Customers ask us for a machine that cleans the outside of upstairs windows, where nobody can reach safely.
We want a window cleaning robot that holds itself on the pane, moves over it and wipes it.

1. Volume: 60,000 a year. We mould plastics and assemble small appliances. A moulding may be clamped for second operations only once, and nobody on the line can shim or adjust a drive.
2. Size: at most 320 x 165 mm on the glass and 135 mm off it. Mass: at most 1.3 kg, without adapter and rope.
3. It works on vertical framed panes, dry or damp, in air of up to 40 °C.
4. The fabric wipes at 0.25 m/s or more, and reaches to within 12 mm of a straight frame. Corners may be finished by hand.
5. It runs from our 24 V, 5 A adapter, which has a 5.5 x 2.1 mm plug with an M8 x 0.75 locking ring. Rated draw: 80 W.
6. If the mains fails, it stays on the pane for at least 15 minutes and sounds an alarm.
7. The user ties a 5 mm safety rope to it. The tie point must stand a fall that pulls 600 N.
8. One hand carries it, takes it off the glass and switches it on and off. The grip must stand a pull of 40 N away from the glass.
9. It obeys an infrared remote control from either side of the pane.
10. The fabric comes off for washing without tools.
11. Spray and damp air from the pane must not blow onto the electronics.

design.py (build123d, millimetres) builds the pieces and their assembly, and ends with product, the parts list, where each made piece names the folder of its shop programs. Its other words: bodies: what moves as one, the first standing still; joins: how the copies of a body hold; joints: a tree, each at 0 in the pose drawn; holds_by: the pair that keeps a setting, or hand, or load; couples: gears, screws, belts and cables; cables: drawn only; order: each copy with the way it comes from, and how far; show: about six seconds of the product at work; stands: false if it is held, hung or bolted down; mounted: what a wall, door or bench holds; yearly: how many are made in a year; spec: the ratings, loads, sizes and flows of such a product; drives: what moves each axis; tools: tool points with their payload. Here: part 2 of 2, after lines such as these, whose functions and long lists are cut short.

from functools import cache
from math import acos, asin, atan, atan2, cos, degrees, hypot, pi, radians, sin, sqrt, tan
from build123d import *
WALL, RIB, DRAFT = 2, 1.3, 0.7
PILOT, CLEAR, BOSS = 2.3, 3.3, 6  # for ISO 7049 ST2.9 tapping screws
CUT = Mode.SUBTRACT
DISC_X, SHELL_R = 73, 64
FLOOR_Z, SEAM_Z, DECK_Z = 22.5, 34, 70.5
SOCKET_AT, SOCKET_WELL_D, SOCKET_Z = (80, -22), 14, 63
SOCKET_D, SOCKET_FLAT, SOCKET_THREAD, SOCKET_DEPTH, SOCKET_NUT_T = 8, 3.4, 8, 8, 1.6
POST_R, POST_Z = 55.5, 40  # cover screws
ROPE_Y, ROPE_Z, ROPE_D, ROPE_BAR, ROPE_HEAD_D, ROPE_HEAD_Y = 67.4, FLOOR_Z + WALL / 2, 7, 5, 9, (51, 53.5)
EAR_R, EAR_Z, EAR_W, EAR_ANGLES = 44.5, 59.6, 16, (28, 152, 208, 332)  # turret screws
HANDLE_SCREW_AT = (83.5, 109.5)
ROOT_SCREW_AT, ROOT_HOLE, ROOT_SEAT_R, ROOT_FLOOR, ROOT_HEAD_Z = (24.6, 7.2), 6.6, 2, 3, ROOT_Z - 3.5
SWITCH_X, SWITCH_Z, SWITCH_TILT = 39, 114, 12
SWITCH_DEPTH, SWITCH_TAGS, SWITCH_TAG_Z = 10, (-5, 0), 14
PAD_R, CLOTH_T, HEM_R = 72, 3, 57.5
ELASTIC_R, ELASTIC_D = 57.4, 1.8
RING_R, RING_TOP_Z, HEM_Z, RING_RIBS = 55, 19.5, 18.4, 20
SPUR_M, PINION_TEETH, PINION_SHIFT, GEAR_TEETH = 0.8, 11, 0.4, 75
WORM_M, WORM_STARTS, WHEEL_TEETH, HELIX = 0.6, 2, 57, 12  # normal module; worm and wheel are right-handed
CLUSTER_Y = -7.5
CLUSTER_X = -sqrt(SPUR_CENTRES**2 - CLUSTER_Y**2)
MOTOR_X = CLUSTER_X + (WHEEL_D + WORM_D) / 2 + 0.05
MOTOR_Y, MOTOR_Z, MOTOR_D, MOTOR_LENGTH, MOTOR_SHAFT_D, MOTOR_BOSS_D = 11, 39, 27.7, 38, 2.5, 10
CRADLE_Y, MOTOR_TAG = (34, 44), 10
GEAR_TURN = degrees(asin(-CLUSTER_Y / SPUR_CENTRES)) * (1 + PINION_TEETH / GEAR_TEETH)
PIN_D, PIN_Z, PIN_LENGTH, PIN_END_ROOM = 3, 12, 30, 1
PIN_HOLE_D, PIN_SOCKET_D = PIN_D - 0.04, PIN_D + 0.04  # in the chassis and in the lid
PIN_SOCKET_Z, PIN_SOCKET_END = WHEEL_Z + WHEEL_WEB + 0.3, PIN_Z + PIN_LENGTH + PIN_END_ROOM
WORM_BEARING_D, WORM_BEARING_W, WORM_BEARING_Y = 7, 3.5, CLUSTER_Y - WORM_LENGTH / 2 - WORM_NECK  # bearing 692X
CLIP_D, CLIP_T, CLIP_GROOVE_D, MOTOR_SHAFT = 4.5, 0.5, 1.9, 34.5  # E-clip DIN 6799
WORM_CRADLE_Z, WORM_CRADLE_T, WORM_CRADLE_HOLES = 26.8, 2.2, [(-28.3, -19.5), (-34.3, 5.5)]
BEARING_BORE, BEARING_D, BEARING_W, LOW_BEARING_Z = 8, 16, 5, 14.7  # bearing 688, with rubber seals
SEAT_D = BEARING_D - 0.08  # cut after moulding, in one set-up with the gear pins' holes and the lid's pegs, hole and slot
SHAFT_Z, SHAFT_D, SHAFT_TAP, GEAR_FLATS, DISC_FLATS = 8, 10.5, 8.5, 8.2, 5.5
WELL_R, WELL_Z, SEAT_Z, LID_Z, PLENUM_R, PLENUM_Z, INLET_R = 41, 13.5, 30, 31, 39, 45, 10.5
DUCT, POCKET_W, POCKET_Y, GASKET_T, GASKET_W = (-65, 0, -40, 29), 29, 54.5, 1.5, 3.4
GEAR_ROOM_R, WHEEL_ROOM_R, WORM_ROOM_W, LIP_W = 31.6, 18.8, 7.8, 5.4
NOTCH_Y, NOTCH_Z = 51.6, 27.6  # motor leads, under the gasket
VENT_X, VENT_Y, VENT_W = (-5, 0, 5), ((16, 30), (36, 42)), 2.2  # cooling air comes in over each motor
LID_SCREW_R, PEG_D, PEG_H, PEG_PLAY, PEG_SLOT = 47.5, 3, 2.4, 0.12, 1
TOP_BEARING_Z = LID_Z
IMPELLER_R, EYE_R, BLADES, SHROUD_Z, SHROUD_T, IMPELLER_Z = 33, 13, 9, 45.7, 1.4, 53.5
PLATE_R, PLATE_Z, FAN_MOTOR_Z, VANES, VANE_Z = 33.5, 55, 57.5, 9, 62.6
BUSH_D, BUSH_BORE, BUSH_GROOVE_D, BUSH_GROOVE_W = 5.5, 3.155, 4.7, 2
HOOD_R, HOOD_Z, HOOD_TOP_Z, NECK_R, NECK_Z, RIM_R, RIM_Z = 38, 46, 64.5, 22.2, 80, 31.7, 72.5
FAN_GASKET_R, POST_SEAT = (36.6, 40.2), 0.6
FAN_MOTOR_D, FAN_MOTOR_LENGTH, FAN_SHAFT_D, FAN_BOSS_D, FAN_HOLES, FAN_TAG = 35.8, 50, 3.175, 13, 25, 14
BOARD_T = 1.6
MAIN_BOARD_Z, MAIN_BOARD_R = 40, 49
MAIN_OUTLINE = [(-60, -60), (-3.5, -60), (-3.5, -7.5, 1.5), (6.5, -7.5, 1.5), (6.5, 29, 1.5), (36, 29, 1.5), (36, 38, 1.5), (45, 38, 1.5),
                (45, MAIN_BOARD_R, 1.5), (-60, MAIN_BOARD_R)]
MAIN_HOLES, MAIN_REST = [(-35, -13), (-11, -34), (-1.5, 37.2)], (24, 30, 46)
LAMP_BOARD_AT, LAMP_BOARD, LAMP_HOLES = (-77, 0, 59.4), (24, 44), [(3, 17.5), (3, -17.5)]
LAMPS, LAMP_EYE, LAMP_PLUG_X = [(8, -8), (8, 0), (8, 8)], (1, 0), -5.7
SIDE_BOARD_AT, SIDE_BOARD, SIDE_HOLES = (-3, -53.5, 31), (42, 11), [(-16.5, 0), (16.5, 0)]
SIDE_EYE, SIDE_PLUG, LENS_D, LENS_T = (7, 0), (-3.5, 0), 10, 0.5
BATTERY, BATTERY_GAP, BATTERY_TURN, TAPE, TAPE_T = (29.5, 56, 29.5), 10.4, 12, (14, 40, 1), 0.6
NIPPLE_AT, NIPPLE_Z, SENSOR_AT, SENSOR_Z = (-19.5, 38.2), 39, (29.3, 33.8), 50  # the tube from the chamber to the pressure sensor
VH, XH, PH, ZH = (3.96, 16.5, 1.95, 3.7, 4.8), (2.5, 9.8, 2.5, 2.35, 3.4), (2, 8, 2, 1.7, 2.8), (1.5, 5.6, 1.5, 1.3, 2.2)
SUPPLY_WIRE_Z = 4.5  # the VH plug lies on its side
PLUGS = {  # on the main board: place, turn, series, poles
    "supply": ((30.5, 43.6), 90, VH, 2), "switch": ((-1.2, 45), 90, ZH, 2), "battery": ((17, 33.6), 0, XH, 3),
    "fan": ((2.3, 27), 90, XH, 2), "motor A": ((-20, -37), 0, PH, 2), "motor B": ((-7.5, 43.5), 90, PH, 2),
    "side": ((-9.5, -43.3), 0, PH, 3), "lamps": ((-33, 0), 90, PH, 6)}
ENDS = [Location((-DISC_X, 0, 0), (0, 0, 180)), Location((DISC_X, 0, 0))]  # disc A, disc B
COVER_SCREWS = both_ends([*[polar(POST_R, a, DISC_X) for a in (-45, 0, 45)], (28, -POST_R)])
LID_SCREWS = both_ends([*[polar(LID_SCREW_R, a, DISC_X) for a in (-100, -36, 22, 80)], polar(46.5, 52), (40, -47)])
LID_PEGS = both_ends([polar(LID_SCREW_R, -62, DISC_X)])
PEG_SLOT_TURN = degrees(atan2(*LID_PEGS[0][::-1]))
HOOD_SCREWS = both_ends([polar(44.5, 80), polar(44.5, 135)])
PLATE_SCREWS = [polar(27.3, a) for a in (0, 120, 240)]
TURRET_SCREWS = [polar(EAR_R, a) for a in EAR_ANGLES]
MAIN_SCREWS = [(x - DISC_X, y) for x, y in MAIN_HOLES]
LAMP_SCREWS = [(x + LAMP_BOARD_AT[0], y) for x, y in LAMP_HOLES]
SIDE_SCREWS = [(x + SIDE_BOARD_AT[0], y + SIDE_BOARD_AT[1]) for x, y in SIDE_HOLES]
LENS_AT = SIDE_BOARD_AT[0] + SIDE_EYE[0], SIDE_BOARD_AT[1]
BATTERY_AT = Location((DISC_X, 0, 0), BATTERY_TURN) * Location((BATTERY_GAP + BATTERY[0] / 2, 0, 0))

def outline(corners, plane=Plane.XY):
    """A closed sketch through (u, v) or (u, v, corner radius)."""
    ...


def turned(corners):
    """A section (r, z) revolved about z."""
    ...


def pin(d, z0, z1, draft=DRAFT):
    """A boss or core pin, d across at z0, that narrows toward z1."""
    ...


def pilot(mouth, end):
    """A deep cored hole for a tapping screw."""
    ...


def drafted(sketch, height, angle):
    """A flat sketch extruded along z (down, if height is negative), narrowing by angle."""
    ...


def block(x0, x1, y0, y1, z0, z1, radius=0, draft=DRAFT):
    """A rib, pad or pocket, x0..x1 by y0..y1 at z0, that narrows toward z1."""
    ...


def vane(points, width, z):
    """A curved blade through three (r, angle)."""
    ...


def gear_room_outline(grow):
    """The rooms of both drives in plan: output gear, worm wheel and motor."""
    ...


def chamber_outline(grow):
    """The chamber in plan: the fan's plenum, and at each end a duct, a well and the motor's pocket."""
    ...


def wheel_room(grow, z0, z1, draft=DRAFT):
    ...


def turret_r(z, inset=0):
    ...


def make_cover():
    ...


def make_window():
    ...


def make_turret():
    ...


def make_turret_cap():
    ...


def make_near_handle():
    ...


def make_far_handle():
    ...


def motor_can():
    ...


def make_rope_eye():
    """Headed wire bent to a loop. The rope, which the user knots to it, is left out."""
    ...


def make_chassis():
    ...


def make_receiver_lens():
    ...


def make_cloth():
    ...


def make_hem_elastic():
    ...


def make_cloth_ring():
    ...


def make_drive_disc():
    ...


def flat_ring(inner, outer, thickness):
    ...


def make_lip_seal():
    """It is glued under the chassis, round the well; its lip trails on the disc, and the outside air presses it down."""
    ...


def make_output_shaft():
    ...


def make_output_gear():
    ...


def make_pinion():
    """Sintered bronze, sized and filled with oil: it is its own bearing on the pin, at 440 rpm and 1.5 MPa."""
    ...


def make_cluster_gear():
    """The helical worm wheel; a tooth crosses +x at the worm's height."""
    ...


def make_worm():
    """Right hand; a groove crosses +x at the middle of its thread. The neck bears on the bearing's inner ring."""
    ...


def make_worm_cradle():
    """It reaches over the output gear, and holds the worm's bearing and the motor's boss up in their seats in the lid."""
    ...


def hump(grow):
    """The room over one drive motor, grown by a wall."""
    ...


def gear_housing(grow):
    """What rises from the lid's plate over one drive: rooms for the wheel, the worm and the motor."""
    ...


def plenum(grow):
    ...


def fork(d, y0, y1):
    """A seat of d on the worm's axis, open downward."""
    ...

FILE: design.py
def make_chamber_lid():
    plate, top, roof = LID_Z + WALL, TOP_BEARING_Z + BEARING_W, PLENUM_Z - WALL
    with BuildPart() as lid:
        with BuildSketch(Plane.XY.offset(LID_Z)):
            add(chamber_outline(GASKET_W + 0.1))
            with Locations(*LID_SCREWS, *LID_PEGS):
                Circle(4.9)
            with Locations(*HOOD_SCREWS):
                Circle(3.8)
            with Locations(*LID_SCREWS):
                Circle(CLEAR / 2, mode=CUT)
            # A hole and a slot for the chassis's pegs bring the upper bearings over the lower ones
            with Locations(LID_PEGS[0]):
                Circle((PEG_D + PEG_PLAY) / 2, mode=CUT)
            with Locations(LID_PEGS[1]):
                SlotCenterToCenter(PEG_SLOT, PEG_D + PEG_PLAY, PEG_SLOT_TURN, mode=CUT)
        extrude(amount=WALL)
        add(plenum(WALL))
        with Locations(*ENDS):
            add([gear_housing(WALL), pin(BEARING_D + 4.4, plate - 1, top + 2.2)])
        # A grid of ribs under the main board, a rest under its tongue, and fences for the battery
        grid = [(at, sqrt(WELL_R**2 - at**2)) for at in (-26, -13, 0, 13, 26)]
        ribs = [(-DISC_X - reach, -DISC_X + 12, at - RIB / 2, at + RIB / 2, 1.5) for at, reach in grid]
        ribs += [(at - DISC_X - RIB / 2, at - DISC_X + RIB / 2, -reach, reach, 1.5) for at, reach in grid[:2]]
        ribs += [(-DISC_X - RIB / 2, -DISC_X + RIB / 2, 0, WELL_R, 1.5), (DISC_X - RIB / 2, DISC_X + RIB / 2, -WELL_R, 0, 1.5)]
        x, y0, y1 = MAIN_REST
        ribs += [(x - DISC_X - 0.8, x - DISC_X + 0.8, y0, y1, MAIN_BOARD_Z - plate)]
        add([block(*plan, plate - 0.5, plate + height) for *plan, height in ribs])
        x, y = BATTERY[0] / 2 + 0.3, BATTERY[1] / 2 + 0.4
        with Locations(BATTERY_AT):  # the tall one shields it from the socket
            add([block(-10, 2, side * (y + 0.8) - 0.8, side * (y + 0.8) + 0.8, plate - 0.5, plate + 9) for side in (1, -1)]
                + [block(-x - 1.7, -x, -y, -12, plate - 0.5, plate + 24)])
        # Posts for the main board and the fan hood
        with Locations(*MAIN_SCREWS):
            add(pin(BOSS, plate - 0.5, MAIN_BOARD_Z))
            add(pilot(MAIN_BOARD_Z, plate - 0.4), mode=CUT)
        with Locations(*[Location(at, degrees(atan2(at[1], at[0]))) for at in HOOD_SCREWS]):
            add([pin(BOSS + 0.2, plate - 0.5, HOOD_Z), block(-5, 0, -0.9, 0.9, plate - 0.5, PLENUM_Z - 1)])
            add(pilot(HOOD_Z, plate - 0.4), mode=CUT)
        # Lugs that centre the hood, and so the impeller's eye on the funnel
        r = HOOD_R + 2.3
        lug = turned([(r - 0.8, plate - 0.5), (r + 2.1, plate - 0.5), (r + 1.9, HOOD_Z + 2.5), (r + 0.7, HOOD_Z + 2.5), (r, HOOD_Z + 1.3),
                      (r, PLENUM_Z), (r - 0.8, PLENUM_Z - 1)]) & block(30, 50, -1, 1, plate - 0.5, HOOD_Z + 3)
        with PolarLocations(0, 6, 50):
            add(lug)
        # A wall round each wheel shuts its room off from the plenum; the worm's room ends in a block for its bearing
        add(plenum(0) - [end * wheel_room(WALL, LID_Z, roof, -DRAFT) for end in ENDS], mode=CUT)
        solid_end = block(MOTOR_X - 8, MOTOR_X + 8, -40, WORM_BEARING_Y + 1.8, roof, LID_Z) - wheel_room(0, LID_Z, roof)
        with Locations(*ENDS):
            add(gear_housing(0) - solid_end, mode=CUT)
            # Ribs that press the motor into its cradles, and the boss for the gear pin
            add([(block(MOTOR_X - 15, MOTOR_X + 15, y - 0.8, y + 0.8, 56, MOTOR_Z + 1) & hump(1)) - motor_can() for y in CRADLE_Y]
                + [Pos(CLUSTER_X, CLUSTER_Y) * pin(7, PLENUM_Z - 1, PIN_SOCKET_Z)])
            # Thin ribs that hold its case endwise, and crush if it is long; vents for its cooling air
            front, rear = MOTOR_Y + 0.09, MOTOR_Y + MOTOR_LENGTH - 0.04
            ribs = [block(MOTOR_X + x - 0.8, MOTOR_X + x + 0.8, front - 2, front, 53, LID_Z + 3, draft=0.6) for x in (-9.5, 9.5)]
            ribs += [block(MOTOR_X - 0.8, MOTOR_X + 0.8, rear, rear + 2, 54, PLENUM_Z, draft=0.6)]
            add([rib & hump(1) for rib in ribs])
            add([block(MOTOR_X + x - VENT_W / 2, MOTOR_X + x + VENT_W / 2, y0, y1, 50, 57, 1, 0) for x in VENT_X for y0, y1 in VENT_Y],
                mode=CUT)
            # Ribs under the plate carry the suction from the upper bearing
            add(turned([(8.5, LID_Z + 1), (9.9, LID_Z + 1), (9.8, LID_Z - 5), (8.6, LID_Z - 5)]))
            with PolarLocations(0, 5, -95, 215):
                add(block(9.2, GEAR_ROOM_R - 1, -RIB / 2 - 0.1, RIB / 2 + 0.1, LID_Z + 1, LID_Z - 5))
            # Seats for the upper bearing, the gear pin, the motor's front boss, and the worm's bearing, whose two lips take the thrust
            seat = turned([(0, LID_Z), (BEARING_D / 2 + 0.4, LID_Z), (SEAT_D / 2, LID_Z + 0.4), (SEAT_D / 2, top), (6.8, top),
                           (6.8, top + 0.6), (0, top + 0.6)])
            r, boss, end = PIN_SOCKET_D / 2, PIN_SOCKET_Z, PIN_SOCKET_END
            socket = Pos(CLUSTER_X, CLUSTER_Y) * turned([(0, boss), (r + 0.6, boss), (r, boss + 0.6), (r, end), (0, end)])
            slot = block(MOTOR_X - 5, MOTOR_X + 5, WORM_BEARING_Y - WORM_BEARING_W - 0.12, WORM_BEARING_Y + 0.12, LID_Z, roof, draft=0.55)
            add([seat, socket, fork(MOTOR_BOSS_D + 0.04, MOTOR_Y - 2.8, MOTOR_Y + 0.2), fork(WORM_BEARING_D + 0.04, -30, 0) & slot,
                 fork(LIP_W, -30, 0) & block(MOTOR_X - 5, MOTOR_X + 5, MOTOR_Y - MOTOR_SHAFT - 1, 0, LID_Z, roof)], mode=CUT)
        # Inlet funnel, and the pressure tap
        add([pin(2 * EYE_R - 1.4, PLENUM_Z - 1, PLENUM_Z + 2.2), Pos(NIPPLE_AT) * pin(3.4, plate - 1, NIPPLE_Z)])
        funnel = turned([(0, PLENUM_Z - 3), (INLET_R + 4, PLENUM_Z - 3), (INLET_R + 4, roof), (INLET_R + 0.1, roof, 3),
                         (INLET_R, PLENUM_Z + 3), (0, PLENUM_Z + 3)])
        add([funnel, Pos(NIPPLE_AT) * pin(1.6, LID_Z, NIPPLE_Z)], mode=CUT)
    return lid.part


def make_chamber_gasket():
    """One opening for the air, and one for each gear room."""
    with BuildSketch() as openings:
        add(chamber_outline(-0.4))
        add(gear_room_outline(GASKET_W - 0.7), mode=CUT)
        add(gear_room_outline(-0.4))
    with BuildPart() as gasket:
        with BuildSketch():
            add(chamber_outline(GASKET_W - 0.4))
            add(openings.sketch, mode=CUT)
        extrude(amount=GASKET_T)
    return gasket.part


# ---- Fan
BLADE = [(EYE_R + 1.5, 0), (23, -27), (IMPELLER_R - 1.2, -48)]


def make_impeller_bush():
    """Knurled and grooved; the impeller is moulded round it, and it is pressed on the motor's shaft."""
    r, bore, groove = BUSH_D / 2, BUSH_BORE / 2, (SHROUD_Z + IMPELLER_Z - BUSH_GROOVE_W) / 2
    return turned([(bore, SHROUD_Z), (r, SHROUD_Z), (r, groove), (BUSH_GROOVE_D / 2, groove), (BUSH_GROOVE_D / 2, groove + BUSH_GROOVE_W),
                   (r, groove + BUSH_GROOVE_W), (r, IMPELLER_Z), (bore + 0.3, IMPELLER_Z), (bore, IMPELLER_Z - 0.3)])


def make_impeller():
    back = IMPELLER_Z - 1.3
    with BuildPart() as impeller:
        revolve(outline([(0, IMPELLER_Z), (IMPELLER_R, IMPELLER_Z), (IMPELLER_R, back), (4.8, back, 1.5), (4.4, SHROUD_Z), (0, SHROUD_Z)],
                        Plane.XZ), Axis.Z)
        root = SHROUD_Z + SHROUD_T - 0.4
        blade = drafted(vane(BLADE, 1.1, root), back + 0.2 - root, -DRAFT)
        with PolarLocations(0, BLADES):
            add(blade)
        add([make_impeller_bush(), pin(BUSH_GROOVE_D - 0.5, SHROUD_Z, IMPELLER_Z, 0)], mode=CUT)
    return impeller.part


def make_impeller_shroud():
    with BuildPart() as shroud:
        add(flat_ring(EYE_R - 0.1, IMPELLER_R, SHROUD_T).moved(Location((0, 0, SHROUD_Z))))
        groove = drafted(vane(BLADE, 1.25, SHROUD_Z + SHROUD_T - 0.4), 1, 0)
        with PolarLocations(0, BLADES):  # grooves in which the blades are welded
            add(groove, mode=CUT)
    return shroud.part


def make_motor_plate():
    with BuildPart() as plate:
        add(pin(2 * PLATE_R, PLATE_Z, FAN_MOTOR_Z, 0))
        # Vanes that turn the air back to the motor
        guide = drafted(vane([(31.5, -14), (26.5, -4), (21, 3)], 1.4, FAN_MOTOR_Z), VANE_Z - FAN_MOTOR_Z - 0.2, DRAFT)
        for k in range(VANES):
            if k % 3:
                add(guide.rotate(Axis.Z, k * 360 / VANES + 6))
        with Locations(*PLATE_SCREWS):
            add(pin(BOSS, FAN_MOTOR_Z - 1, VANE_Z + POST_SEAT))
            add(pin(PILOT, PLATE_Z + 1, VANE_Z + POST_SEAT, 0), mode=CUT)
        # Face for a 545 motor: its boss of 13, and two M3 at 25
        add(pin(FAN_BOSS_D + 0.2, PLATE_Z, FAN_MOTOR_Z, 0), mode=CUT)
        with PolarLocations(FAN_HOLES / 2, 2):
            add(turned([(0, PLATE_Z), (3.4, PLATE_Z), (1.7, PLATE_Z + 1.7), (1.7, FAN_MOTOR_Z), (0, FAN_MOTOR_Z)]), mode=CUT)
    return plate.part


def make_fan_hood():
    with BuildPart() as hood:  # its rim stands up inside the turret, and keeps exhaust and spray from the boards
        revolve(outline([(HOOD_R, HOOD_Z), (HOOD_R + 2.2, HOOD_Z), (HOOD_R + 1.9, 58, 3), (33.6, HOOD_TOP_Z, 3),
                         (RIM_R + 0.1, HOOD_TOP_Z), (RIM_R, RIM_Z - 1), (RIM_R - 0.6, RIM_Z), (RIM_R - 1.2, RIM_Z),
                         (RIM_R - 1.3, HOOD_TOP_Z), (NECK_R + 1.8, HOOD_TOP_Z, 0.4), (NECK_R + 1.4, NECK_Z), (NECK_R - 0.2, NECK_Z),
                         (NECK_R, VANE_Z, 2), (32.8, VANE_Z, 1.5), (HOOD_R - 0.2, 57.2, 1.5)], Plane.XZ), Axis.Z)
        add(block(-RIM_R - 1, 2 - RIM_R, -1.85, 1.85, RIM_Z + 1, HOOD_TOP_Z + 0.8), mode=CUT)  # notch for the motor's leads
        for x, y in HOOD_SCREWS:
            ear = block(HOOD_R + 1, hypot(x, y) + 3.6, -3.6, 3.6, HOOD_Z, HOOD_Z + WALL, 1, 0)
            add(ear.rotate(Axis.Z, degrees(atan2(y, x))))
        with Locations(*HOOD_SCREWS):
            add(pin(CLEAR, HOOD_Z, HOOD_Z + WALL, 0), mode=CUT)
        with Locations(*PLATE_SCREWS):  # the motor plate's posts are centred in seats
            add(pin(BOSS + 0.2, VANE_Z - 0.2, VANE_Z + POST_SEAT, 3), mode=CUT)
            add(pin(CLEAR, VANE_Z, HOOD_TOP_Z, 0), mode=CUT)
    return hood.part


def make_fan_gasket():
    return flat_ring(*FAN_GASKET_R, GASKET_T)


# ---- Boards
def board(plan, holes):
    with BuildPart() as part:
        with BuildSketch():
            add(plan)
            with Locations(*holes):
                Circle(1.6, mode=CUT)
        extrude(amount=BOARD_T)
    return part.part


def make_main_board():
    with BuildSketch() as plan:
        with Locations((DISC_X, 0)):
            SlotCenterToCenter(2 * DISC_X, 2 * MAIN_BOARD_R)
        add(outline(MAIN_OUTLINE), mode=Mode.INTERSECT)
        with Locations(Location(*PLUGS["supply"][:2])):  # for the power connector's pins
            with GridLocations(VH[0], 0, 2, 1):
                Circle(0.85, mode=CUT)
    return board(plan.sketch, MAIN_HOLES)


def make_lamp_board():
    return board(RectangleRounded(*LAMP_BOARD, 2), LAMP_HOLES)


def make_side_board():
    return board(RectangleRounded(*SIDE_BOARD, 2), SIDE_HOLES)


# ---- Bought parts
def can_motor(d, length, boss_d, boss, shaft_d, tag):
    """A brushed can motor's case: the shaft leaves along +z from the face at z = 0."""
    r, bore = d / 2, shaft_d / 2 + 0.02
    with BuildPart() as motor:
        revolve(outline([(bore, boss), (boss_d / 2, boss, 0.6), (boss_d / 2, 0), (r, 0, 1), (r, -length, 0.5), (boss_d / 2 - 0.5, -length),
                         (boss_d / 2 - 0.5, -length - 3, 1), (bore, -length - 3), (bore, 7.9 - length), (0.33 * d, 7.9 - length),
                         (0.33 * d, -6.9), (bore, -6.9)], Plane.XZ), Axis.Z)
        with PolarLocations(tag, 2):
            add(block(-0.25, 0.25, -1.4, 1.4, -length + 1, -length - 3.2, draft=0))
        with PolarLocations(0, 4, 45):
            add(extrude(vane([(0.27 * d, -22), (0.27 * d, 0), (0.27 * d, 22)], 0.06 * d, -length), 2, dir=(0, 0, 1), mode=Mode.PRIVATE),
                mode=CUT)
    return motor.part


def rotor(d, length, shaft_d, shaft):
    r = shaft_d / 2
    return turned([(0, shaft), (r - 0.3, shaft), (r, shaft - 0.3), (r, -7), (0.32 * d, -7), (0.32 * d, 8 - length), (r, 8 - length),
                   (r, -length - 3), (0, -length - 3)])


def make_drive_motor():
    with BuildPart() as motor:
        add(can_motor(MOTOR_D, MOTOR_LENGTH, MOTOR_BOSS_D, 2, MOTOR_SHAFT_D, MOTOR_TAG))
        window = MOTOR_Y - CRADLE_Y[1]
        for side in (1, -1):  # vent windows
            add(block(-1.65, 1.65, side * MOTOR_D / 2 - 2.2, side * MOTOR_D / 2 + 2.2, window - 2.5, window + 2.5, draft=0), mode=CUT)
    return motor.part


def make_drive_rotor():
    groove = MOTOR_Y - WORM_BEARING_Y + WORM_BEARING_W
    with BuildPart() as part:
        add(rotor(MOTOR_D, MOTOR_LENGTH, MOTOR_SHAFT_D, MOTOR_SHAFT))
        with Locations((0, 0, groove)):
            add(flat_ring(CLIP_GROOVE_D / 2, MOTOR_SHAFT_D, CLIP_T + 0.05), mode=CUT)
    return part.part


def make_worm_clip():
    with BuildPart() as clip:
        add(flat_ring(CLIP_GROOVE_D / 2, CLIP_D / 2, CLIP_T))
        add(block(0, CLIP_D, -0.8, 0.8, 0, CLIP_T, draft=0), mode=CUT)
    return clip.part


def make_worm_inner_ring():
    r = MOTOR_SHAFT_D / 2
    return turned([(r, 0, 0.15), (2.1, 0), (2.1, WORM_BEARING_W), (r, WORM_BEARING_W, 0.15)])


def make_worm_outer_ring():
    r, w = WORM_BEARING_D / 2, WORM_BEARING_W
    return turned([(2.15, 0.15), (2.85, 0.15), (2.85, 0), (r, 0, 0.15), (r, w, 0.15), (2.85, w), (2.85, w - 0.15), (2.15, w - 0.15)])


def make_fan_motor():
    with BuildPart() as motor:
        add(can_motor(FAN_MOTOR_D, FAN_MOTOR_LENGTH, FAN_BOSS_D, 3.5, FAN_SHAFT_D, FAN_TAG))
        with PolarLocations(FAN_HOLES / 2, 2, 90):
            add(pin(3, 0, -5, 0), mode=CUT)
    return motor.part


def make_fan_rotor():
    return rotor(FAN_MOTOR_D, FAN_MOTOR_LENGTH, FAN_SHAFT_D, FAN_MOTOR_Z - SHROUD_Z)


def make_inner_ring():
    r = BEARING_BORE / 2
    return turned([(r, 0, 0.3), (5.3, 0), (5.3, BEARING_W), (r, BEARING_W, 0.3)])


def make_outer_ring():
    r = BEARING_D / 2
    return turned([(5.35, 0.15), (6.6, 0.15), (6.6, 0), (r, 0, 0.2), (r, BEARING_W, 0.2), (6.6, BEARING_W), (6.6, BEARING_W - 0.15),
                   (5.35, BEARING_W - 0.15)])


def make_gear_pin():
    r = PIN_D / 2
    return turned([(0, 0), (r - 0.3, 0), (r, 0.3), (r, PIN_LENGTH - 0.3), (r - 0.3, PIN_LENGTH), (0, PIN_LENGTH)])


def screw(corners, recess_z):
    with BuildPart() as part:
        revolve(outline(corners, Plane.XZ), Axis.Z)
        with PolarLocations(0, 2, 0, 180):  # cross recess
            add(block(-1.5, 1.5, -0.35, 0.35, recess_z, recess_z - 1.4, draft=8), mode=CUT)
    return part.part


def tapping_screw(length):
    return screw([(0, -length), (0.3, -length), (1.45, 2.3 - length), (1.45, 0), (2.75, 0), (2.75, 1.4), (1.8, 2.4), (0, 2.4)], 2.4)


def make_short_screw():
    return tapping_screw(8)


def make_long_screw():
    return tapping_screw(9.5)


def make_disc_screw():
    return screw([(0, -8), (1.15, -8), (1.5, -7.65), (1.5, 0), (2.8, 0), (2.8, 1.1), (1.6, 2.4), (0, 2.4)], 2.4)


def make_motor_screw():
    return screw([(0, -6), (1.2, -6), (1.5, -5.7), (1.5, -1.86), (3.36, 0), (0, 0)], 0)


def make_socket():
    """DC socket 5.5 x 2.1, fitted from inside: its thread stands out past the nut, for the plug's locking ring."""
    r = SOCKET_D / 2
    with BuildPart() as socket:
        revolve(outline([(0, SOCKET_THREAD - 1.5), (1, SOCKET_THREAD - 1.5), (1, -1), (2.85, -1), (2.85, SOCKET_THREAD),
                         (r - 0.4, SOCKET_THREAD), (r, SOCKET_THREAD - 0.4), (r, 0), (5.25, 0), (5.25, -SOCKET_DEPTH, 0.5),
                         (0, -SOCKET_DEPTH)], Plane.XZ), Axis.Z)
        add(block(SOCKET_FLAT, 5, -5, 5, 0, SOCKET_THREAD, draft=0), mode=CUT)
        with PolarLocations(2.2, 2, 90):
            add(block(-1.2, 1.2, -0.25, 0.25, -SOCKET_DEPTH, -SOCKET_DEPTH - 4, draft=0))
    return socket.part


def make_socket_nut():
    with BuildPart() as nut:
        add(flat_ring(SOCKET_D / 2, 5.75, SOCKET_NUT_T))
        with PolarLocations(5.75, 2):  # slots for a pin key
            add(block(-0.9, 0.9, -0.75, 0.75, 0, SOCKET_NUT_T, draft=0), mode=CUT)
    return nut.part


def make_switch():
    with BuildPart() as switch:
        add(block(-7.5, 7.5, -5, 5, 0, 1.2, draft=0))
        add(block(-6.7, 6.7, -4.2, 4.2, -SWITCH_DEPTH, 0, draft=0))
        extrude(outline([(-7.3, -1.55), (7.3, -1.55), (6.6, -5), (-6.6, -5)], Plane.XZ), 2, both=True)  # catches
        for x in SWITCH_TAGS:
            add(block(x - 0.25, x + 0.25, -1.4, 1.4, -SWITCH_DEPTH, -SWITCH_TAG_Z, draft=0))
        add(block(-5.2, 5.2, -3.2, 3.2, -3.5, 1.2, draft=0), mode=CUT)
        with BuildSketch(Plane.XZ):
            with Locations((0, -0.8)):
                Circle(0.75)
        extrude(amount=4.3, both=True, mode=CUT)
    return switch.part


def make_rocker():
    with BuildPart() as rocker:
        extrude(outline([(-4.5, -1.6), (4.5, -1.6), (4.4, 2.9, 0.4), (0, 2, 8), (-4.4, 2.9, 0.4)], Plane.XZ), 3.1, both=True)
        with BuildSketch(Plane.XZ):
            Circle(0.7)
        extrude(amount=4.1, both=True)
    return rocker.part


def make_battery():
    """Four 14500 cells, with their protection board on one end, in a shrunk sleeve."""
    w, length, h = BATTERY
    with BuildPart() as battery:
        with BuildSketch(Plane.XZ):
            with Locations((0, h / 2)):
                RectangleRounded(w, h, 7.2)
        extrude(amount=length / 2, both=True)
        fillet(battery.faces().filter_by(Axis.Y).edges(), 1)
    return battery.part


def make_battery_tape():
    length, width, corner = TAPE
    return block(-length / 2, length / 2, -width / 2, width / 2, 0, TAPE_T, corner, 0)


def connector(series, poles):
    """A JST header with its keyed plug in it, standing on its row of pins."""
    pitch, height, end, front, back = series
    half = pitch * (poles - 1) / 2 + end
    with BuildPart() as part:
        add(block(-half, half, -back, front, 0, height - 2.4, draft=0))
        add(block(0.4 - half, half - 0.4, 0.8 - back, front - 0.5, 0, height, draft=0))
        add(block(-0.6, 0.6, front - 0.5, front, 2, height, draft=0), mode=CUT)
    return part.part


def make_power_connector():
    """The plug goes in from -y."""
    with BuildPart() as part:
        add(block(-3.95, 3.95, -13.4, 2, 0, 8.5, draft=0))
        add(block(-3.6, 3.6, -VH[1], 0, 1, 7.5, draft=0))
    return part.part


def make_switch_connector():
    return connector(ZH, 2)


def make_fan_connector():
    return connector(XH, 2)


def make_motor_connector():
    return connector(PH, 2)


def make_battery_connector():
    return connector(XH, 3)


def make_receiver_connector():
    return connector(PH, 3)


def make_lamp_connector():
    return connector(PH, 6)


def make_angled_connector():
    """The plug goes in from -y."""
    with BuildPart() as part:
        add(block(-7, 7, -6.2, 1.4, 0, 4.8, draft=0))
        add(block(-6.6, 6.6, -8.2, 0, 0.6, 4.2, draft=0))
    return part.part


# ---- Places
DOWN = (180, 0, 0)
DISCS = [end * Location((0, 0, 0), (0, 0, GEAR_TURN)) for end in ENDS]
CLUSTERS = [end * Location((CLUSTER_X, CLUSTER_Y, 0)) for end in ENDS]
MOTORS = [end * Location((MOTOR_X, MOTOR_Y, MOTOR_Z), (90, 0, 0)) for end in ENDS]
WORMS = [motor * Location((0, 0, MOTOR_Y - CLUSTER_Y), (0, 0, 180)) for motor in MOTORS]
WORM_BEARINGS = [motor * Location((0, 0, MOTOR_Y - WORM_BEARING_Y)) for motor in MOTORS]
BEARINGS = [end * Location((0, 0, z)) for end in ENDS for z in (LOW_BEARING_Z, TOP_BEARING_Z)]
FAN_MOTOR = Location((0, 0, FAN_MOTOR_Z), DOWN) * Location((0, 0, 0), (0, 0, 90))
ON_SEAM = Location((0, 0, 0), (90, 0, 0))
PLUGGED = {name: Location((x - DISC_X, y, MAIN_BOARD_Z + BOARD_T), turn) for name, ((x, y), turn, *_) in PLUGS.items()}
SIDE_PLUGGED = Location(SIDE_BOARD_AT) * Location((*SIDE_PLUG, BOARD_T))
LAMP_PLUGGED = Location(LAMP_BOARD_AT) * Location((LAMP_PLUG_X, 0, BOARD_T), -90)
SHORT_SCREWS = {
    **{f"cradle {name}": [end * Location((*at, WORM_CRADLE_Z + WORM_CRADLE_T)) for at in WORM_CRADLE_HOLES]
       for name, end in zip("AB", ENDS)},
    "lid": [Location((*at, LID_Z + WALL)) for at in LID_SCREWS],
    "plate": [Location((*at, HOOD_TOP_Z)) for at in PLATE_SCREWS],
    "hood": [Location((*at, HOOD_Z + WALL)) for at in HOOD_SCREWS],
    "main board": [Location((*at, MAIN_BOARD_Z + BOARD_T)) for at in MAIN_SCREWS],
    "side board": [Location((*at, SIDE_BOARD_AT[2] + BOARD_T)) for at in SIDE_SCREWS],
    "lamp board": [Location((*at, LAMP_BOARD_AT[2]), DOWN) for at in LAMP_SCREWS],
    "turret": [Location((*at, EAR_Z), DOWN) for at in TURRET_SCREWS],
}
ROOT_SCREWS = [Location((ROOT_SCREW_AT[0], side * ROOT_SCREW_AT[1], ROOT_HEAD_Z), DOWN) for side in (1, -1)]


# ---- Leads
def lead(colour, d, *corners):
    """A wire in straight runs between corners, bent at a little over three diameters."""
    points = [Vector(c) for c in corners]
    ways = [(b - a).normalized() for a, b in zip(points, points[1:])]
    through = [(points[0], ways[0])]
    for corner, before, after in zip(points[1:], ways, ways[1:]):
        run = 3.05 * d * tan(radians(before.get_angle(after)) / 2)
        through += [(corner - before * run, before), (corner + after * run, after)]
    through.append((points[-1], ways[-1]))
    return {"d": d, "finish": f"{colour} rubber",
            "through": [["body", [round(v, 2) for v in at], [round(v, 3) for v in way]] for at, way in through]}


def into(name, pole, z):
    """The last two corners of a lead: over one pole of a plug at height z, and down into it."""
    (pitch, height, *_), poles = PLUGS[name][2:]
    end = (PLUGGED[name] * Pos(pitch * (pole - (poles - 1) / 2), 0, height)).position
    return (end.X, end.Y, z), tuple(end)


def leads():
    wires, motor_x, tag_z = [], DISC_X + MOTOR_X, FAN_MOTOR_Z + FAN_MOTOR_LENGTH + 2
    for k, colour in enumerate(("red", "black")):
        side = 1 - 2 * k
        # Socket to board, AWG 20, over the motor's hump and behind the fan
        end = (PLUGGED["supply"] * Pos(-side * VH[0] / 2, -VH[1], SUPPLY_WIRE_Z)).position
        x, y, z = 67 - 1.1 * side, SOCKET_AT[1] - 2.2 * side, SOCKET_Z - WALL - SOCKET_DEPTH - 2.5
        wires.append(lead(colour, 1.8, (SOCKET_AT[0], y, z), (x, y, z), (x, -8, z), (x, 3, 56.8), (x, end.Y, 56.8), (4, end.Y, 56.8),
                          (-13, end.Y, end.Z), end))
        # Fan, AWG 22, down inside the turret and through the notch in the hood's rim
        y = -0.85 * side
        over, end = into("fan", k, 57.5)
        wires.append(lead(colour, 1.6, (0, -side * FAN_TAG, tag_z), (-27, y, tag_z), (-27, y, 66.2), (-42, y, 66.2), (-57 - side, y, 57.5),
                          (-57 - side, over[1], 57.5), over, end))
        # Switch, down the web and behind the fan
        x, step = SWITCH_X + SWITCH_TAGS[k], 1.2 * k
        wires.append(lead("white", 1, (x, 0, SWITCH_Z - SWITCH_TAG_Z), (x, 0, 92), (37.4 + step, 0, 82), (37.4 + step, 0, 64.4 + step),
                          (51 + step, 0, 61.1 + step), (51 + step, 41.6 + step, 62.3), (-62, 41.6 + step, 62.3), *into("switch", k, 61)))
        # Disc motors, out through the notches under the gasket
        x, y, z = motor_x + side * MOTOR_TAG, 47.4 + 1.3 * k, NOTCH_Z + 1.3 * k
        wires.append(lead(colour, 1.2, (x, NOTCH_Y, MOTOR_Z - 1.4), (x, NOTCH_Y, z), (20 + 2 * k, NOTCH_Y, z),
                          (20 + 2 * k, 49 + 1.3 * k, 52), (12, y, 58.5), (-76 - k, y, 58.5), *into("motor B", k, 57)))
        over, end = into("motor A", k, 56.5)
        x = -motor_x + side * MOTOR_TAG
        wires.append(lead(colour, 1.2, (x, -NOTCH_Y, MOTOR_Z - 1.4), (x, -NOTCH_Y, z), (over[0], -NOTCH_Y, z), (over[0], -45.5, 56.5),
                          over, end))
    for k, colour in enumerate(("red", "white", "black")):
        start, out = ((BATTERY_AT * Pos(-5 - 1.6 * k, BATTERY[1] / 2 + run, 56)).position for run in (0, 11 - 1.2 * k))
        over, end = into("battery", k, 60.2)
        y = 46.5 - 1.4 * k
        wires.append(lead(colour, 1.3, start, out, (74, y, 60.2), (over[0], y, 60.2), over, end))
    for k in range(3):
        x, y, z = (SIDE_PLUGGED * Pos(PH[0] * (k - 1), 0, PH[1])).position
        wires.append(lead("white", 1, (x, y, z), (x, y, 45 + 1.5 * k), (-24 + 2 * k, -46 - 1.8 * k, 58.7 - 1.1 * k),
                          *into("side", k, 58.7 - 1.1 * k)))
    for k in range(6):
        start = (LAMP_PLUGGED * Pos(PH[0] * (2.5 - k), -8.2, 2.4)).position
        wires.append(lead("white", 1, start, *into("lamps", k, start.Z)))
    sensor, top = (SENSOR_AT[0] - DISC_X, SENSOR_AT[1]), SENSOR_Z + 12.4
    # The silicone tube is pushed 4 over both nipples, and is drawn from their tips
    wires.append(lead("grey", 4, (*NIPPLE_AT, NIPPLE_Z), (*NIPPLE_AT, top), (*sensor, top), (*sensor, SENSOR_Z)))
    return wires


if __name__ == "__main__":
    cloth, elastic, ring, disc, seal = make_cloth(), make_hem_elastic(), make_cloth_ring(), make_drive_disc(), make_lip_seal()
    shaft, gear, cluster, worm, gear_pin = make_output_shaft(), make_output_gear(), make_cluster_gear(), make_worm(), make_gear_pin()
    motor, armature, inner_ring, outer_ring = make_drive_motor(), make_drive_rotor(), make_inner_ring(), make_outer_ring()
    short_screw, long_screw, disc_screw, motor_screw = make_short_screw(), make_long_screw(), make_disc_screw(), make_motor_screw()
    pinion, cradle, worm_clip = make_pinion(), make_worm_cradle(), make_worm_clip()
    worm_inner_ring, worm_outer_ring = make_worm_inner_ring(), make_worm_outer_ring()
    motor_plug, receiver_plug = make_motor_connector(), make_receiver_connector()
    assembly = Compound(children=[
        Location() * make_chassis(),  # Chassis-1
        Location() * make_rope_eye(),  # Rope eye-1
        Location() * make_cover(),  # Cover-1
        Location() * make_window(),  # Window-1
        Location() * make_turret(),  # Turret-1
        Location() * make_turret_cap(),  # Turret cap-1

        ON_SEAM * make_near_handle(),  # Near handle half-1
        ON_SEAM * make_far_handle(),  # Far handle half-1
        Location((SWITCH_X, 0, SWITCH_Z)) * make_switch(),  # Switch-1
        Location((SWITCH_X, 0, SWITCH_Z - 0.8), (0, -SWITCH_TILT, 0)) * make_rocker(),  # Rocker-1
        Location((*SOCKET_AT, SOCKET_Z - WALL)) * make_socket(),  # Power socket-1
        Location((*SOCKET_AT, SOCKET_Z), 30) * make_socket_nut(),  # Socket nut-1
        Location((*LENS_AT, FLOOR_Z + WALL - LENS_T)) * make_receiver_lens(),  # Receiver lens-1
        *[at * cloth for at in DISCS],  # Cloth
        *[at * Location((0, 0, HEM_Z + ELASTIC_D / 2)) * elastic for at in DISCS],  # Hem elastic
        *[at * ring for at in DISCS],  # Cloth ring
        *[at * disc for at in DISCS],  # Drive disc
        *[at * Location((0, 0, SHAFT_Z - 1.5), DOWN) * disc_screw for at in DISCS],  # Disc screw
        *[at * seal for at in ENDS],  # Lip seal
        *[at * shaft for at in DISCS],  # Output shaft
        *[at * gear for at in DISCS],  # Output gear
        *[at * inner_ring for at in BEARINGS],  # Bearing inner ring
        *[at * outer_ring for at in BEARINGS],  # Bearing outer ring
        *[at * cluster for at in CLUSTERS],  # Cluster gear
        *[at * pinion for at in CLUSTERS],  # Pinion
        *[at * Location((0, 0, PIN_Z)) * gear_pin for at in CLUSTERS],  # Gear pin
        *[at * worm for at in WORMS],  # Worm
        *[at * worm_inner_ring for at in WORM_BEARINGS],  # Worm bearing inner ring
        *[at * worm_outer_ring for at in WORM_BEARINGS],  # Worm bearing outer ring
        *[at * Location((0, 0, WORM_BEARING_W + 0.03), -90) * worm_clip for at in WORM_BEARINGS],  # Worm clip
        *[at * cradle for at in ENDS],  # Worm cradle
        *[at * motor for at in MOTORS],  # Drive motor
        *[at * armature for at in MOTORS],  # Drive rotor
        Location((0, 0, LID_Z - GASKET_T)) * make_chamber_gasket(),  # Chamber gasket-1
        Location() * make_chamber_lid(),  # Chamber lid-1
        Location((0, 0, PLENUM_Z)) * make_fan_gasket(),  # Fan gasket-1
        Location() * make_impeller(),  # Impeller-1
        Location() * make_impeller_bush(),  # Impeller bush-1
        Location() * make_impeller_shroud(),  # Impeller shroud-1
        Location() * make_motor_plate(),  # Motor plate-1
        Location() * make_fan_hood(),  # Fan hood-1
        FAN_MOTOR * make_fan_motor(),  # Fan motor-1
        FAN_MOTOR * make_fan_rotor(),  # Fan rotor-1
        *[Location((x, 0, PLATE_Z + 0.04), DOWN) * motor_screw for x in (FAN_HOLES / 2, -FAN_HOLES / 2)],  # Motor screw
        Location((-DISC_X, 0, MAIN_BOARD_Z)) * make_main_board(),  # Main board-1
        Location(LAMP_BOARD_AT) * make_lamp_board(),  # Lamp board-1
        Location(SIDE_BOARD_AT) * make_side_board(),  # Side board-1
        PLUGGED["supply"] * make_power_connector(),  # Power connector-1
        PLUGGED["switch"] * make_switch_connector(),  # Switch connector-1
        PLUGGED["fan"] * make_fan_connector(),  # Fan connector-1
        *[PLUGGED[name] * motor_plug for name in ("motor A", "motor B")],  # Motor connector
        PLUGGED["battery"] * make_battery_connector(),  # Battery connector-1
        *[at * receiver_plug for at in (PLUGGED["side"], SIDE_PLUGGED)],  # Receiver connector
        PLUGGED["lamps"] * make_lamp_connector(),  # Lamp connector-1
        LAMP_PLUGGED * make_angled_connector(),  # Angled connector-1
        BATTERY_AT * Location((0, 0, LID_Z + WALL)) * make_battery_tape(),  # Battery tape-1
        BATTERY_AT * Location((0, 0, LID_Z + WALL + TAPE_T)) * make_battery(),  # Battery-1
        *[at * short_screw for places in SHORT_SCREWS.values() for at in places],  # Short screw
        *[Location((*at, POST_Z - WALL), DOWN) * long_screw for at in COVER_SCREWS],  # Long screw
        ON_SEAM * Location((*HANDLE_SCREW_AT, WALL)) * long_screw,  # Long screw-9
        ROOT_SCREWS[0] * long_screw,  # Long screw-10
        ROOT_SCREWS[1] * long_screw,  # Long screw-11
    ])


def copies(name, count, first=1):
    return [f"{name}-{k}" for k in range(first, first + count)]


def screws(place):
    """The copies of the short screw at one place."""
    before = list(SHORT_SCREWS)[:list(SHORT_SCREWS).index(place)]
    return copies("Short screw", len(SHORT_SCREWS[place]), 1 + sum(len(SHORT_SCREWS[p]) for p in before))


def made(folder, material, finish, **more):
    return {"folder": folder, "material": material, "finish": finish, **more}


def put(names, way=(0, 0, 1), travel=60):
    return {"put": [names] if isinstance(names, str) else names, "from": list(way), "travel": travel}


def disc_copies(k):
    return [*[f"{name}-{k}" for name in ("Cloth", "Hem elastic", "Cloth ring", "Drive disc", "Disc screw", "Output shaft", "Output gear")],
            *copies("Bearing inner ring", 2, 2 * k - 1)]


def bearing(k):
    return [f"Bearing inner ring-{k}", f"Bearing outer ring-{k}"]


BELOW, SIDES = (0, 0, -1), ((1, "A", -1), (2, "B", 1))
DRIVE_MOTOR = "brushed DC motor, 385 size, 24 V 1 A, 16 W, 12600 rpm, 12 mN m, long grooved shaft 2.5"
FAN_MOTOR_NAME = "brushed DC motor, 545 size, 15 V 2 A, 21 W, 20000 rpm, 10 mN m, shaft 3.175"
WORM_BEARING = "ball bearing 692X ZZ, 2.5 x 7 x 3.5"
ROCKER_SWITCH = "rocker switch KCD11, 6 A"
MAIN_PLUGS = [*[f"{name} connector-1" for name in ("Power", "Switch", "Fan", "Battery", "Receiver", "Lamp")], *copies("Motor connector", 2)]
FIXED = [*[f"{name}-1" for name in ("Chassis", "Cover", "Window", "Turret", "Turret cap", "Near handle half", "Far handle half", "Switch",
                                    "Power socket", "Socket nut", "Chamber gasket", "Chamber lid", "Fan gasket", "Motor plate", "Fan hood",
                                    "Fan motor", "Main board", "Lamp board", "Side board", "Angled connector", "Battery tape", "Battery",
                                    "Receiver lens", "Rope eye")],
         *MAIN_PLUGS, "Receiver connector-2", *copies("Lip seal", 2), *copies("Bearing outer ring", 4), *copies("Gear pin", 2),
         *copies("Worm cradle", 2), *copies("Worm bearing outer ring", 2), *copies("Drive motor", 2), *copies("Motor screw", 2),
         *copies("Short screw", sum(map(len, SHORT_SCREWS.values()))), *copies("Long screw", len(COVER_SCREWS) + 1 + len(ROOT_SCREWS))]

product = {
    "name": "Twin-disc window cleaning robot, 80 W",
    "yearly": 60000,
    "pieces": {
        "Chassis": made("chassis", "ABS", "#12d2ee plastic"),
        "Rope eye": made("rope_eye", "stainless steel 304", "steel"),
        "Cover": made("cover", "ABS", "black plastic"),
        "Window": made("window", "PC", "#2b2b2e plastic"),
        "Turret": made("turret", "ABS", "black plastic"),
        "Turret cap": made("turret_cap", "ABS", "#2b2b2e plastic"),
        "Near handle half": made("near_handle", "ABS", "black plastic"),
        "Far handle half": made("far_handle", "ABS", "black plastic"),
        "Cloth": made("cloth", "fabric", "#7b7b7b fabric"),
        "Cloth ring": made("cloth_ring", "PP", "black plastic"),
        "Drive disc": made("drive_disc", "PA6-GF30", "black plastic"),
        "Lip seal": made("lip_seal", "rubber NBR", "black rubber"),
        "Receiver lens": made("receiver_lens", "PC", "#2b2b2e plastic"),
        "Output shaft": made("output_shaft", "free-cutting steel 11SMnPb30", "zinc steel",
                             threads=[{"male": False, "d": 3, "pitch": 0.5, "from": [0, 0, SHAFT_Z], "to": [0, 0, SHAFT_Z + SHAFT_TAP]}]),
        "Output gear": made("output_gear", "acetal (POM)", "white plastic"),
        "Pinion": made("pinion", "sintered bronze", "bronze"),
        "Cluster gear": made("cluster_gear", "acetal (POM)", "white plastic"),
        "Worm": made("worm", "brass C360", "brass"),
        "Worm cradle": made("worm_cradle", "PA6-GF30", "black plastic"),
        "Chamber lid": made("chamber_lid", "ABS", "black plastic"),
        "Chamber gasket": made("chamber_gasket", "foam", "dark grey foam"),
        "Fan gasket": made("fan_gasket", "foam", "dark grey foam"),
        "Impeller": made("impeller", "PA6-GF30", "light grey plastic"),
        "Impeller bush": made("impeller_bush", "brass C360", "brass"),
        "Impeller shroud": made("impeller_shroud", "PA6-GF30", "light grey plastic"),
        "Motor plate": made("motor_plate", "PA6-GF30", "dark grey plastic"),
        "Fan hood": made("fan_hood", "ABS", "black plastic"),
        "Battery tape": made("battery_tape", "foam", "white foam"),
        "Main board": made("main_board", "FR4", "green"),
        "Lamp board": made("lamp_board", "FR4", "green"),
        "Side board": made("side_board", "FR4", "green"),
        "Drive motor": {"bought": DRIVE_MOTOR, "finish": "zinc steel", "grams": 48},
        "Drive rotor": {"bought": DRIVE_MOTOR, "finish": "steel", "grams": 24},
        "Fan motor": {"bought": FAN_MOTOR_NAME, "finish": "zinc steel", "grams": 112,
                      "threads": [{"male": False, "d": 3, "pitch": 0.5, "from": [0, y, 0], "to": [0, y, -5]}
                                  for y in (-FAN_HOLES / 2, FAN_HOLES / 2)]},
        "Fan rotor": {"bought": FAN_MOTOR_NAME, "finish": "steel", "grams": 52},
        "Bearing inner ring": {"bought": "BEARING 688"},
        "Bearing outer ring": {"bought": "BEARING 688"},
        "Worm bearing inner ring": {"bought": WORM_BEARING, "finish": "steel", "grams": 0.2},
        "Worm bearing outer ring": {"bought": WORM_BEARING, "finish": "steel", "grams": 0.4},
        "Worm clip": {"bought": f"DIN6799 {CLIP_GROOVE_D}"},
        "Hem elastic": {"bought": "round elastic cord 1.8, 280 long before it is stretched", "material": "rubber NR",
                        "finish": "grey fabric", "grams": 0.8},
        "Gear pin": {"bought": f"ISO2338 {PIN_D}x{PIN_LENGTH}"},
        "Battery": {"bought": "lithium-ion pack 14.8 V 500 mAh, 4 x 14500, with protection board and thermistor",
                    "finish": "#1450c8 plastic", "grams": 80},
        "Switch": {"bought": ROCKER_SWITCH, "finish": "black plastic", "grams": 1.5},
        "Rocker": {"bought": ROCKER_SWITCH, "finish": "black plastic", "grams": 0.4},
        "Power socket": {"bought": "DC panel socket 5.5 x 2.1 for a screw-locking plug, 24 V 5 A", "finish": "black plastic", "grams": 3,
                         "threads": [{"male": True, "d": SOCKET_D, "pitch": 0.75, "from": [0, 0, 0], "to": [0, 0, SOCKET_THREAD]}]},
        "Socket nut": {"bought": "slotted round panel nut M8 x 0.75", "finish": "blackened steel", "material": "brass C360", "grams": 0.6,
                       "threads": [{"male": False, "d": SOCKET_D, "pitch": 0.75, "from": [0, 0, 0], "to": [0, 0, SOCKET_NUT_T]}]},
        "Power connector": {"bought": "JST VH connector, 2 poles, side entry, 10 A", "finish": "white plastic", "grams": 1.4},
        "Switch connector": {"bought": "JST ZH connector, 2 poles", "finish": "white plastic", "grams": 0.2},
        "Fan connector": {"bought": "JST XH connector, 2 poles, 3 A", "finish": "white plastic", "grams": 0.5},
        "Motor connector": {"bought": "JST PH connector, 2 poles, 2 A", "finish": "white plastic", "grams": 0.3},
        "Battery connector": {"bought": "JST XH connector, 3 poles, 3 A", "finish": "white plastic", "grams": 0.7},
        "Receiver connector": {"bought": "JST PH connector, 3 poles", "finish": "white plastic", "grams": 0.4},
        "Lamp connector": {"bought": "JST PH connector, 6 poles", "finish": "white plastic", "grams": 0.7},
        "Angled connector": {"bought": "JST PH connector, 6 poles, side entry", "finish": "white plastic", "grams": 0.7},
        "Short screw": {"bought": "TAPPING 2.9x8"},
        "Long screw": {"bought": "TAPPING 2.9x9.5"},
        # Both M3 screws are bought with a locking patch
        "Disc screw": {"bought": "ISO7045 M3x8"},
        "Motor screw": {"bought": "ISO10642 M3x6"},
    },
    # The discs take turns to stand on the glass and swing the body round them; here disc A always stands
    "bodies": {
        "disc A": disc_copies(1), "body": FIXED, "disc B": disc_copies(2),
        **{f"cluster {end}": [f"Cluster gear-{k}", f"Pinion-{k}"] for k, end, _ in SIDES},
        **{f"worm {end}": [f"Worm-{k}", f"Drive rotor-{k}", f"Worm bearing inner ring-{k}", f"Worm clip-{k}"] for k, end, _ in SIDES},
        "fan": ["Fan rotor-1", "Impeller-1", "Impeller bush-1", "Impeller shroud-1"], "rocker": ["Rocker-1"],
    },
    "joins": [
        ["Window-1", "Cover-1", "glue"], ["Turret cap-1", "Turret-1", "glue"], ["Switch-1", "Near handle half-1", "snap"],
        ["Switch-1", "Far handle half-1", "snap"], ["Receiver lens-1", "Chassis-1", "glue"],
        ["Chamber gasket-1", "Chamber lid-1", "glue"], ["Fan gasket-1", "Chamber lid-1", "glue"],
        ["Battery tape-1", "Chamber lid-1", "glue"], ["Battery-1", "Battery tape-1", "glue"],
        ["Chassis-1", "Rope eye-1", "overmould"],
        ["Impeller-1", "Impeller bush-1", "overmould"], ["Impeller bush-1", "Fan rotor-1", "press"],
        ["Impeller shroud-1", "Impeller-1", "weld"],
        *[[plug, "Main board-1", "solder"] for plug in MAIN_PLUGS],
        ["Receiver connector-2", "Side board-1", "solder"], ["Angled connector-1", "Lamp board-1", "solder"],
        *[join for k in (1, 2) for join in (
            [f"Cloth ring-{k}", f"Drive disc-{k}", "snap"], [f"Hem elastic-{k}", f"Cloth-{k}", "sew"],
            [f"Lip seal-{k}", "Chassis-1", "glue"], [f"Worm-{k}", f"Drive rotor-{k}", "press"],
            [f"Worm clip-{k}", f"Drive rotor-{k}", "snap"], [f"Cluster gear-{k}", f"Pinion-{k}", "press"],
            # These two are only pushed in snugly: blind holes hold the pin, and flats and shoulders the gear
            [f"Gear pin-{k}", "Chassis-1", "press"], [f"Output gear-{k}", f"Output shaft-{k}", "press"],
            [f"Bearing outer ring-{2 * k - 1}", "Chassis-1", "press"], [f"Bearing outer ring-{2 * k}", "Chamber lid-1", "press"],
            # The inner rings are a transition fit, pushed on by hand, and their shoulders hold the shaft
            [f"Bearing inner ring-{2 * k - 1}", f"Output shaft-{k}", "press"],
            [f"Bearing inner ring-{2 * k}", f"Output shaft-{k}", "press"])],
    ],
    "joints": [
        {"name": "disc A", "type": "hinge", "on": "disc A", "moves": "body", "at": [-DISC_X, 0, FLOOR_Z], "axis": [0, 0, 1]},
        {"name": "disc B", "type": "hinge", "on": "body", "moves": "disc B", "at": [DISC_X, 0, FLOOR_Z], "axis": [0, 0, 1]},
        {"name": "fan", "type": "hinge", "on": "body", "moves": "fan", "at": [0, 0, FAN_MOTOR_Z], "axis": [0, 0, 1]},
        *[{"name": f"cluster {end}", "type": "hinge", "on": "body", "moves": f"cluster {end}",
           "at": [way * (DISC_X + CLUSTER_X), way * CLUSTER_Y, SEAT_Z],
           "axis": [0, 0, 1]} for _, end, way in SIDES],
        *[{"name": f"worm {end}", "type": "hinge", "on": "body", "moves": f"worm {end}",
           "at": [way * (DISC_X + MOTOR_X), way * MOTOR_Y, MOTOR_Z],
           "axis": [0, -way, 0]} for _, end, way in SIDES],
        {"name": "switch", "type": "hinge", "on": "body", "moves": "rocker", "at": [SWITCH_X, 0, SWITCH_Z - 0.8], "axis": [0, 1, 0],
         "range": [0, 2 * SWITCH_TILT],
         "holds_by": ["Switch-1", "Rocker-1"]},
    ],
    "couples": [
        *[{"follows": f"cluster {end}", "drive": f"disc {end}", "ratio": -way * GEAR_TEETH / PINION_TEETH,
           "between": [f"Pinion-{k}", f"Output gear-{k}"]}
          for k, end, way in SIDES],
        *[{"follows": f"worm {end}", "drive": f"cluster {end}", "ratio": WHEEL_TEETH / WORM_STARTS, "starts": WORM_STARTS,
           "between": [f"Worm-{k}", f"Cluster gear-{k}"]}
          for k, end, _ in SIDES],
    ],
    # Discs: 12 mN m x 194 x 0.66 = 1.5 N m at 65 rpm; the bridges limit the current to 1.36 A, or 2.1 N m. Each gear room takes 1 g of
    #        synthetic grease for plastic gears, NLGI 2, on worm, pinion and pin before the lid goes on.
    # Fan:   66 across at 20000 rpm gives 3.45 kPa, 88 N on two lands of 128. On the battery the controller holds it at 2.3 kPa, 59 N,
    #        which asks 12.3 V and lasts about 20 minutes.
    "drives": [
        *[{"joint": f"disc {end}", "by": [f"Drive motor-{k}", f"Drive rotor-{k}"], "rated": 1.5, "peak": 2.1, "speed": 390}
          for k, end, _ in SIDES],
        {"joint": "fan", "by": ["Fan motor-1", "Fan rotor-1"], "rated": 0.01, "peak": 0.013, "speed": 120000},
    ],
    # Nothing is bolted down: at work suction holds both pads on the pane, and at rest it stands on them
    "stands": False, "mounted": ["Cloth-1"],
    "tools": [{"on": "Cloth-2", "at": [DISC_X, 0, 0], "payload_kg": 0}],
    # Rails   24 V 5 A from the adapter: socket, supply lead, J1, fuse F1, diode D1 to the bus. 3.3 A at rated load, 4.8 A at all limits.
    #         14.8 V 500 mAh from the pack: battery lead with thermistor wire, J2, fuse F2, diode D2 to the bus. 1.3 A, 2.6 A at most.
    #         U2 charges the pack at 0.3 A, up to 16.7 V, while the discs rest.
    #         The switch in the handle (J3) opens transistor Q1 between bus and motor rail, which cuts all drives.
    #         3.3 V 0.1 A from U3 for the logic.
    # Loads   Fan motor, 2 A, limited to 2.6 A, pulsed to 15 V on the adapter: driver U8, J4, fan leads.
    #         Disc motors A and B, 1 A, limited to 1.36 A: bridges U4 and U5 with shunts, J5 and J6, motor leads.
    #         The bridges take their reference from the adapter's rail, so the discs draw nothing from the pack.
    # Senses  Gyro U6 and pressure sensor U7 (tube from the chamber) on the main board, with the buzzer.
    #         Lamps and upper receiver: J7, six-wire ribbon. Receiver that looks through the pane: J8, three-wire ribbon.
    #         No brakes or encoders: the bridges short a standing motor, and the gyro gives the body's angle.
    # The leads of the top have 100 of slack, and are plugged in just before it goes on; they are drawn without it
    "cables": leads(),
    "order": [
        {"put": ["Rope eye-1"]}, put("Chassis-1", (0, -1, 0), 30),  # moulded round the eye
        put(bearing(1)), put(bearing(3)), put(copies("Gear pin", 2)), put("Receiver lens-1"),
        *[step for k, end, way in SIDES for step in (
            {"group": f"output {end}", "steps": [{"put": [f"Output shaft-{k}"]}, put(f"Output gear-{k}", BELOW, 30)]},
            put(f"@output {end}"), put(f"Worm cradle-{k}"), put(screws(f"cradle {end}")),
            {"group": f"cluster {end}", "steps": [{"put": [f"Cluster gear-{k}"]}, put(f"Pinion-{k}", BELOW, 15)]},
            put(f"@cluster {end}"),
            {"group": f"motor {end}", "steps": [{"put": [f"Drive motor-{k}", f"Drive rotor-{k}"]}, put(f"Worm-{k}", (0, -way, 0), 30),
                                                put([f"Worm bearing {ring} ring-{k}" for ring in ("inner", "outer")], (0, -way, 0), 15),
                                                put(f"Worm clip-{k}", travel=10)]},
            put(f"@motor {end}", (0, way * sin(radians(HELIX)), cos(radians(HELIX)))))],  # the worm slides in along the wheel's teeth
        {"group": "lid", "steps": [{"put": ["Chamber lid-1"]}, put(bearing(2), BELOW, 10), put(bearing(4), BELOW, 10),
                                   put("Chamber gasket-1", BELOW, 10)]},
        put("@lid"), put(screws("lid")), put("Fan gasket-1"),
        {"group": "impeller", "steps": [{"put": ["Impeller bush-1"]}, put("Impeller-1", BELOW, 10), put("Impeller shroud-1", BELOW, 10)]},
        {"group": "fan", "steps": [{"put": ["Fan motor-1", "Fan rotor-1"]}, put("Motor plate-1", BELOW, 25),
                                   put(copies("Motor screw", 2), BELOW, 25),
                                   put("@impeller", BELOW, 20), put("Fan hood-1", travel=80), put(screws("plate"))]},
        put("@fan"), put(screws("hood"), travel=80),
        {"group": "main board", "steps": [{"put": ["Main board-1"]}, put(MAIN_PLUGS, travel=15)]},
        put("@main board", travel=80), put(screws("main board"), travel=80),
        {"group": "side board", "steps": [{"put": ["Side board-1"]}, put("Receiver connector-2", travel=15)]},
        put("@side board", travel=90), put(screws("side board"), travel=90),
        put("Battery tape-1", travel=90), put("Battery-1", travel=90),
        {"group": "lamp board", "steps": [{"put": ["Lamp board-1"]}, put("Angled connector-1", travel=15)]},
        {"group": "handle", "steps": [{"put": ["Far handle half-1"]}, put("Near handle half-1", (0, -1, 0), 20),
                                      put(f"Long screw-{len(COVER_SCREWS) + 1}", (0, -1, 0), 25),
                                      put(["Switch-1", "Rocker-1"], travel=20)]},
        {"group": "top", "steps": [{"put": ["Cover-1"]}, put("Window-1", travel=10), put("Power socket-1", BELOW, 35),
                                   put("Socket nut-1", travel=15),
                                   put("@lamp board", BELOW, 35), put(screws("lamp board"), BELOW, 35), put("Turret-1", BELOW, 90),
                                   put(screws("turret"), BELOW, 40),
                                   put("@handle", travel=25), put(copies("Long screw", len(ROOT_SCREWS), len(COVER_SCREWS) + 2), BELOW, 80),
                                   put("Turret cap-1", travel=15)]},
        put("@top", travel=90), put(copies("Long screw", len(COVER_SCREWS)), BELOW, 40),
        put(copies("Lip seal", 2), BELOW, 20), put(copies("Drive disc", 2), BELOW, 20), put(copies("Disc screw", 2), BELOW, 20),
        *[step for k, end, _ in SIDES for step in (
            {"group": f"bonnet {end}", "steps": [{"put": [f"Cloth-{k}"]}, put(f"Hem elastic-{k}", travel=10)]},
            {"group": f"pad {end}", "steps": [{"put": [f"Cloth ring-{k}"]}, put(f"@bonnet {end}", BELOW, 25)]},
            put(f"@pad {end}", BELOW, 25))],
    ],
    "show": [
        {"move": {"switch": 2 * SWITCH_TILT}, "seconds": 0.4},
        {"move": {"fan": 1440}, "seconds": 0.6},
        {"move": {"disc A": 28, "disc B": -360, "fan": 4320}, "seconds": 1.2},
        {"move": {"disc A": -28, "disc B": 360, "fan": 9000}, "seconds": 1.9},
        {"move": {"disc A": 28, "disc B": -360, "fan": 13680}, "seconds": 1.9},
        {"move": {"disc A": 0, "disc B": 0, "fan": 16560}, "seconds": 1.2},
    ],
    "spec": {
        "size": [290, 148, 120],
        "grams": 1050,
        "volts": 24, "watts": 80,
        "loads": [{"on": "Near handle half-1", "newtons": 40, "way": [0, 0, 1], "at": [75, -5, 102]},
                  {"on": "Rope eye-1", "newtons": 600, "way": [0, 1, 0], "at": [0, ROPE_Y + ROPE_D / 2, ROPE_Z]},  # a fall on the rope
                  *[{"joint": f"disc {end}", "newton_metres": 1.5} for _, end, _ in SIDES]],
        # The air's way is many slits side by side: the bore is that of one
        "flows": [{"of": "air", "bar": 0.035, "in": [way * (DISC_X + 25), 0, CLOTH_T + 1], "out": [-turret_r(105, WALL + 2), 0, 105],
                   "bore": 2} for *_, way in SIDES],
    },
}
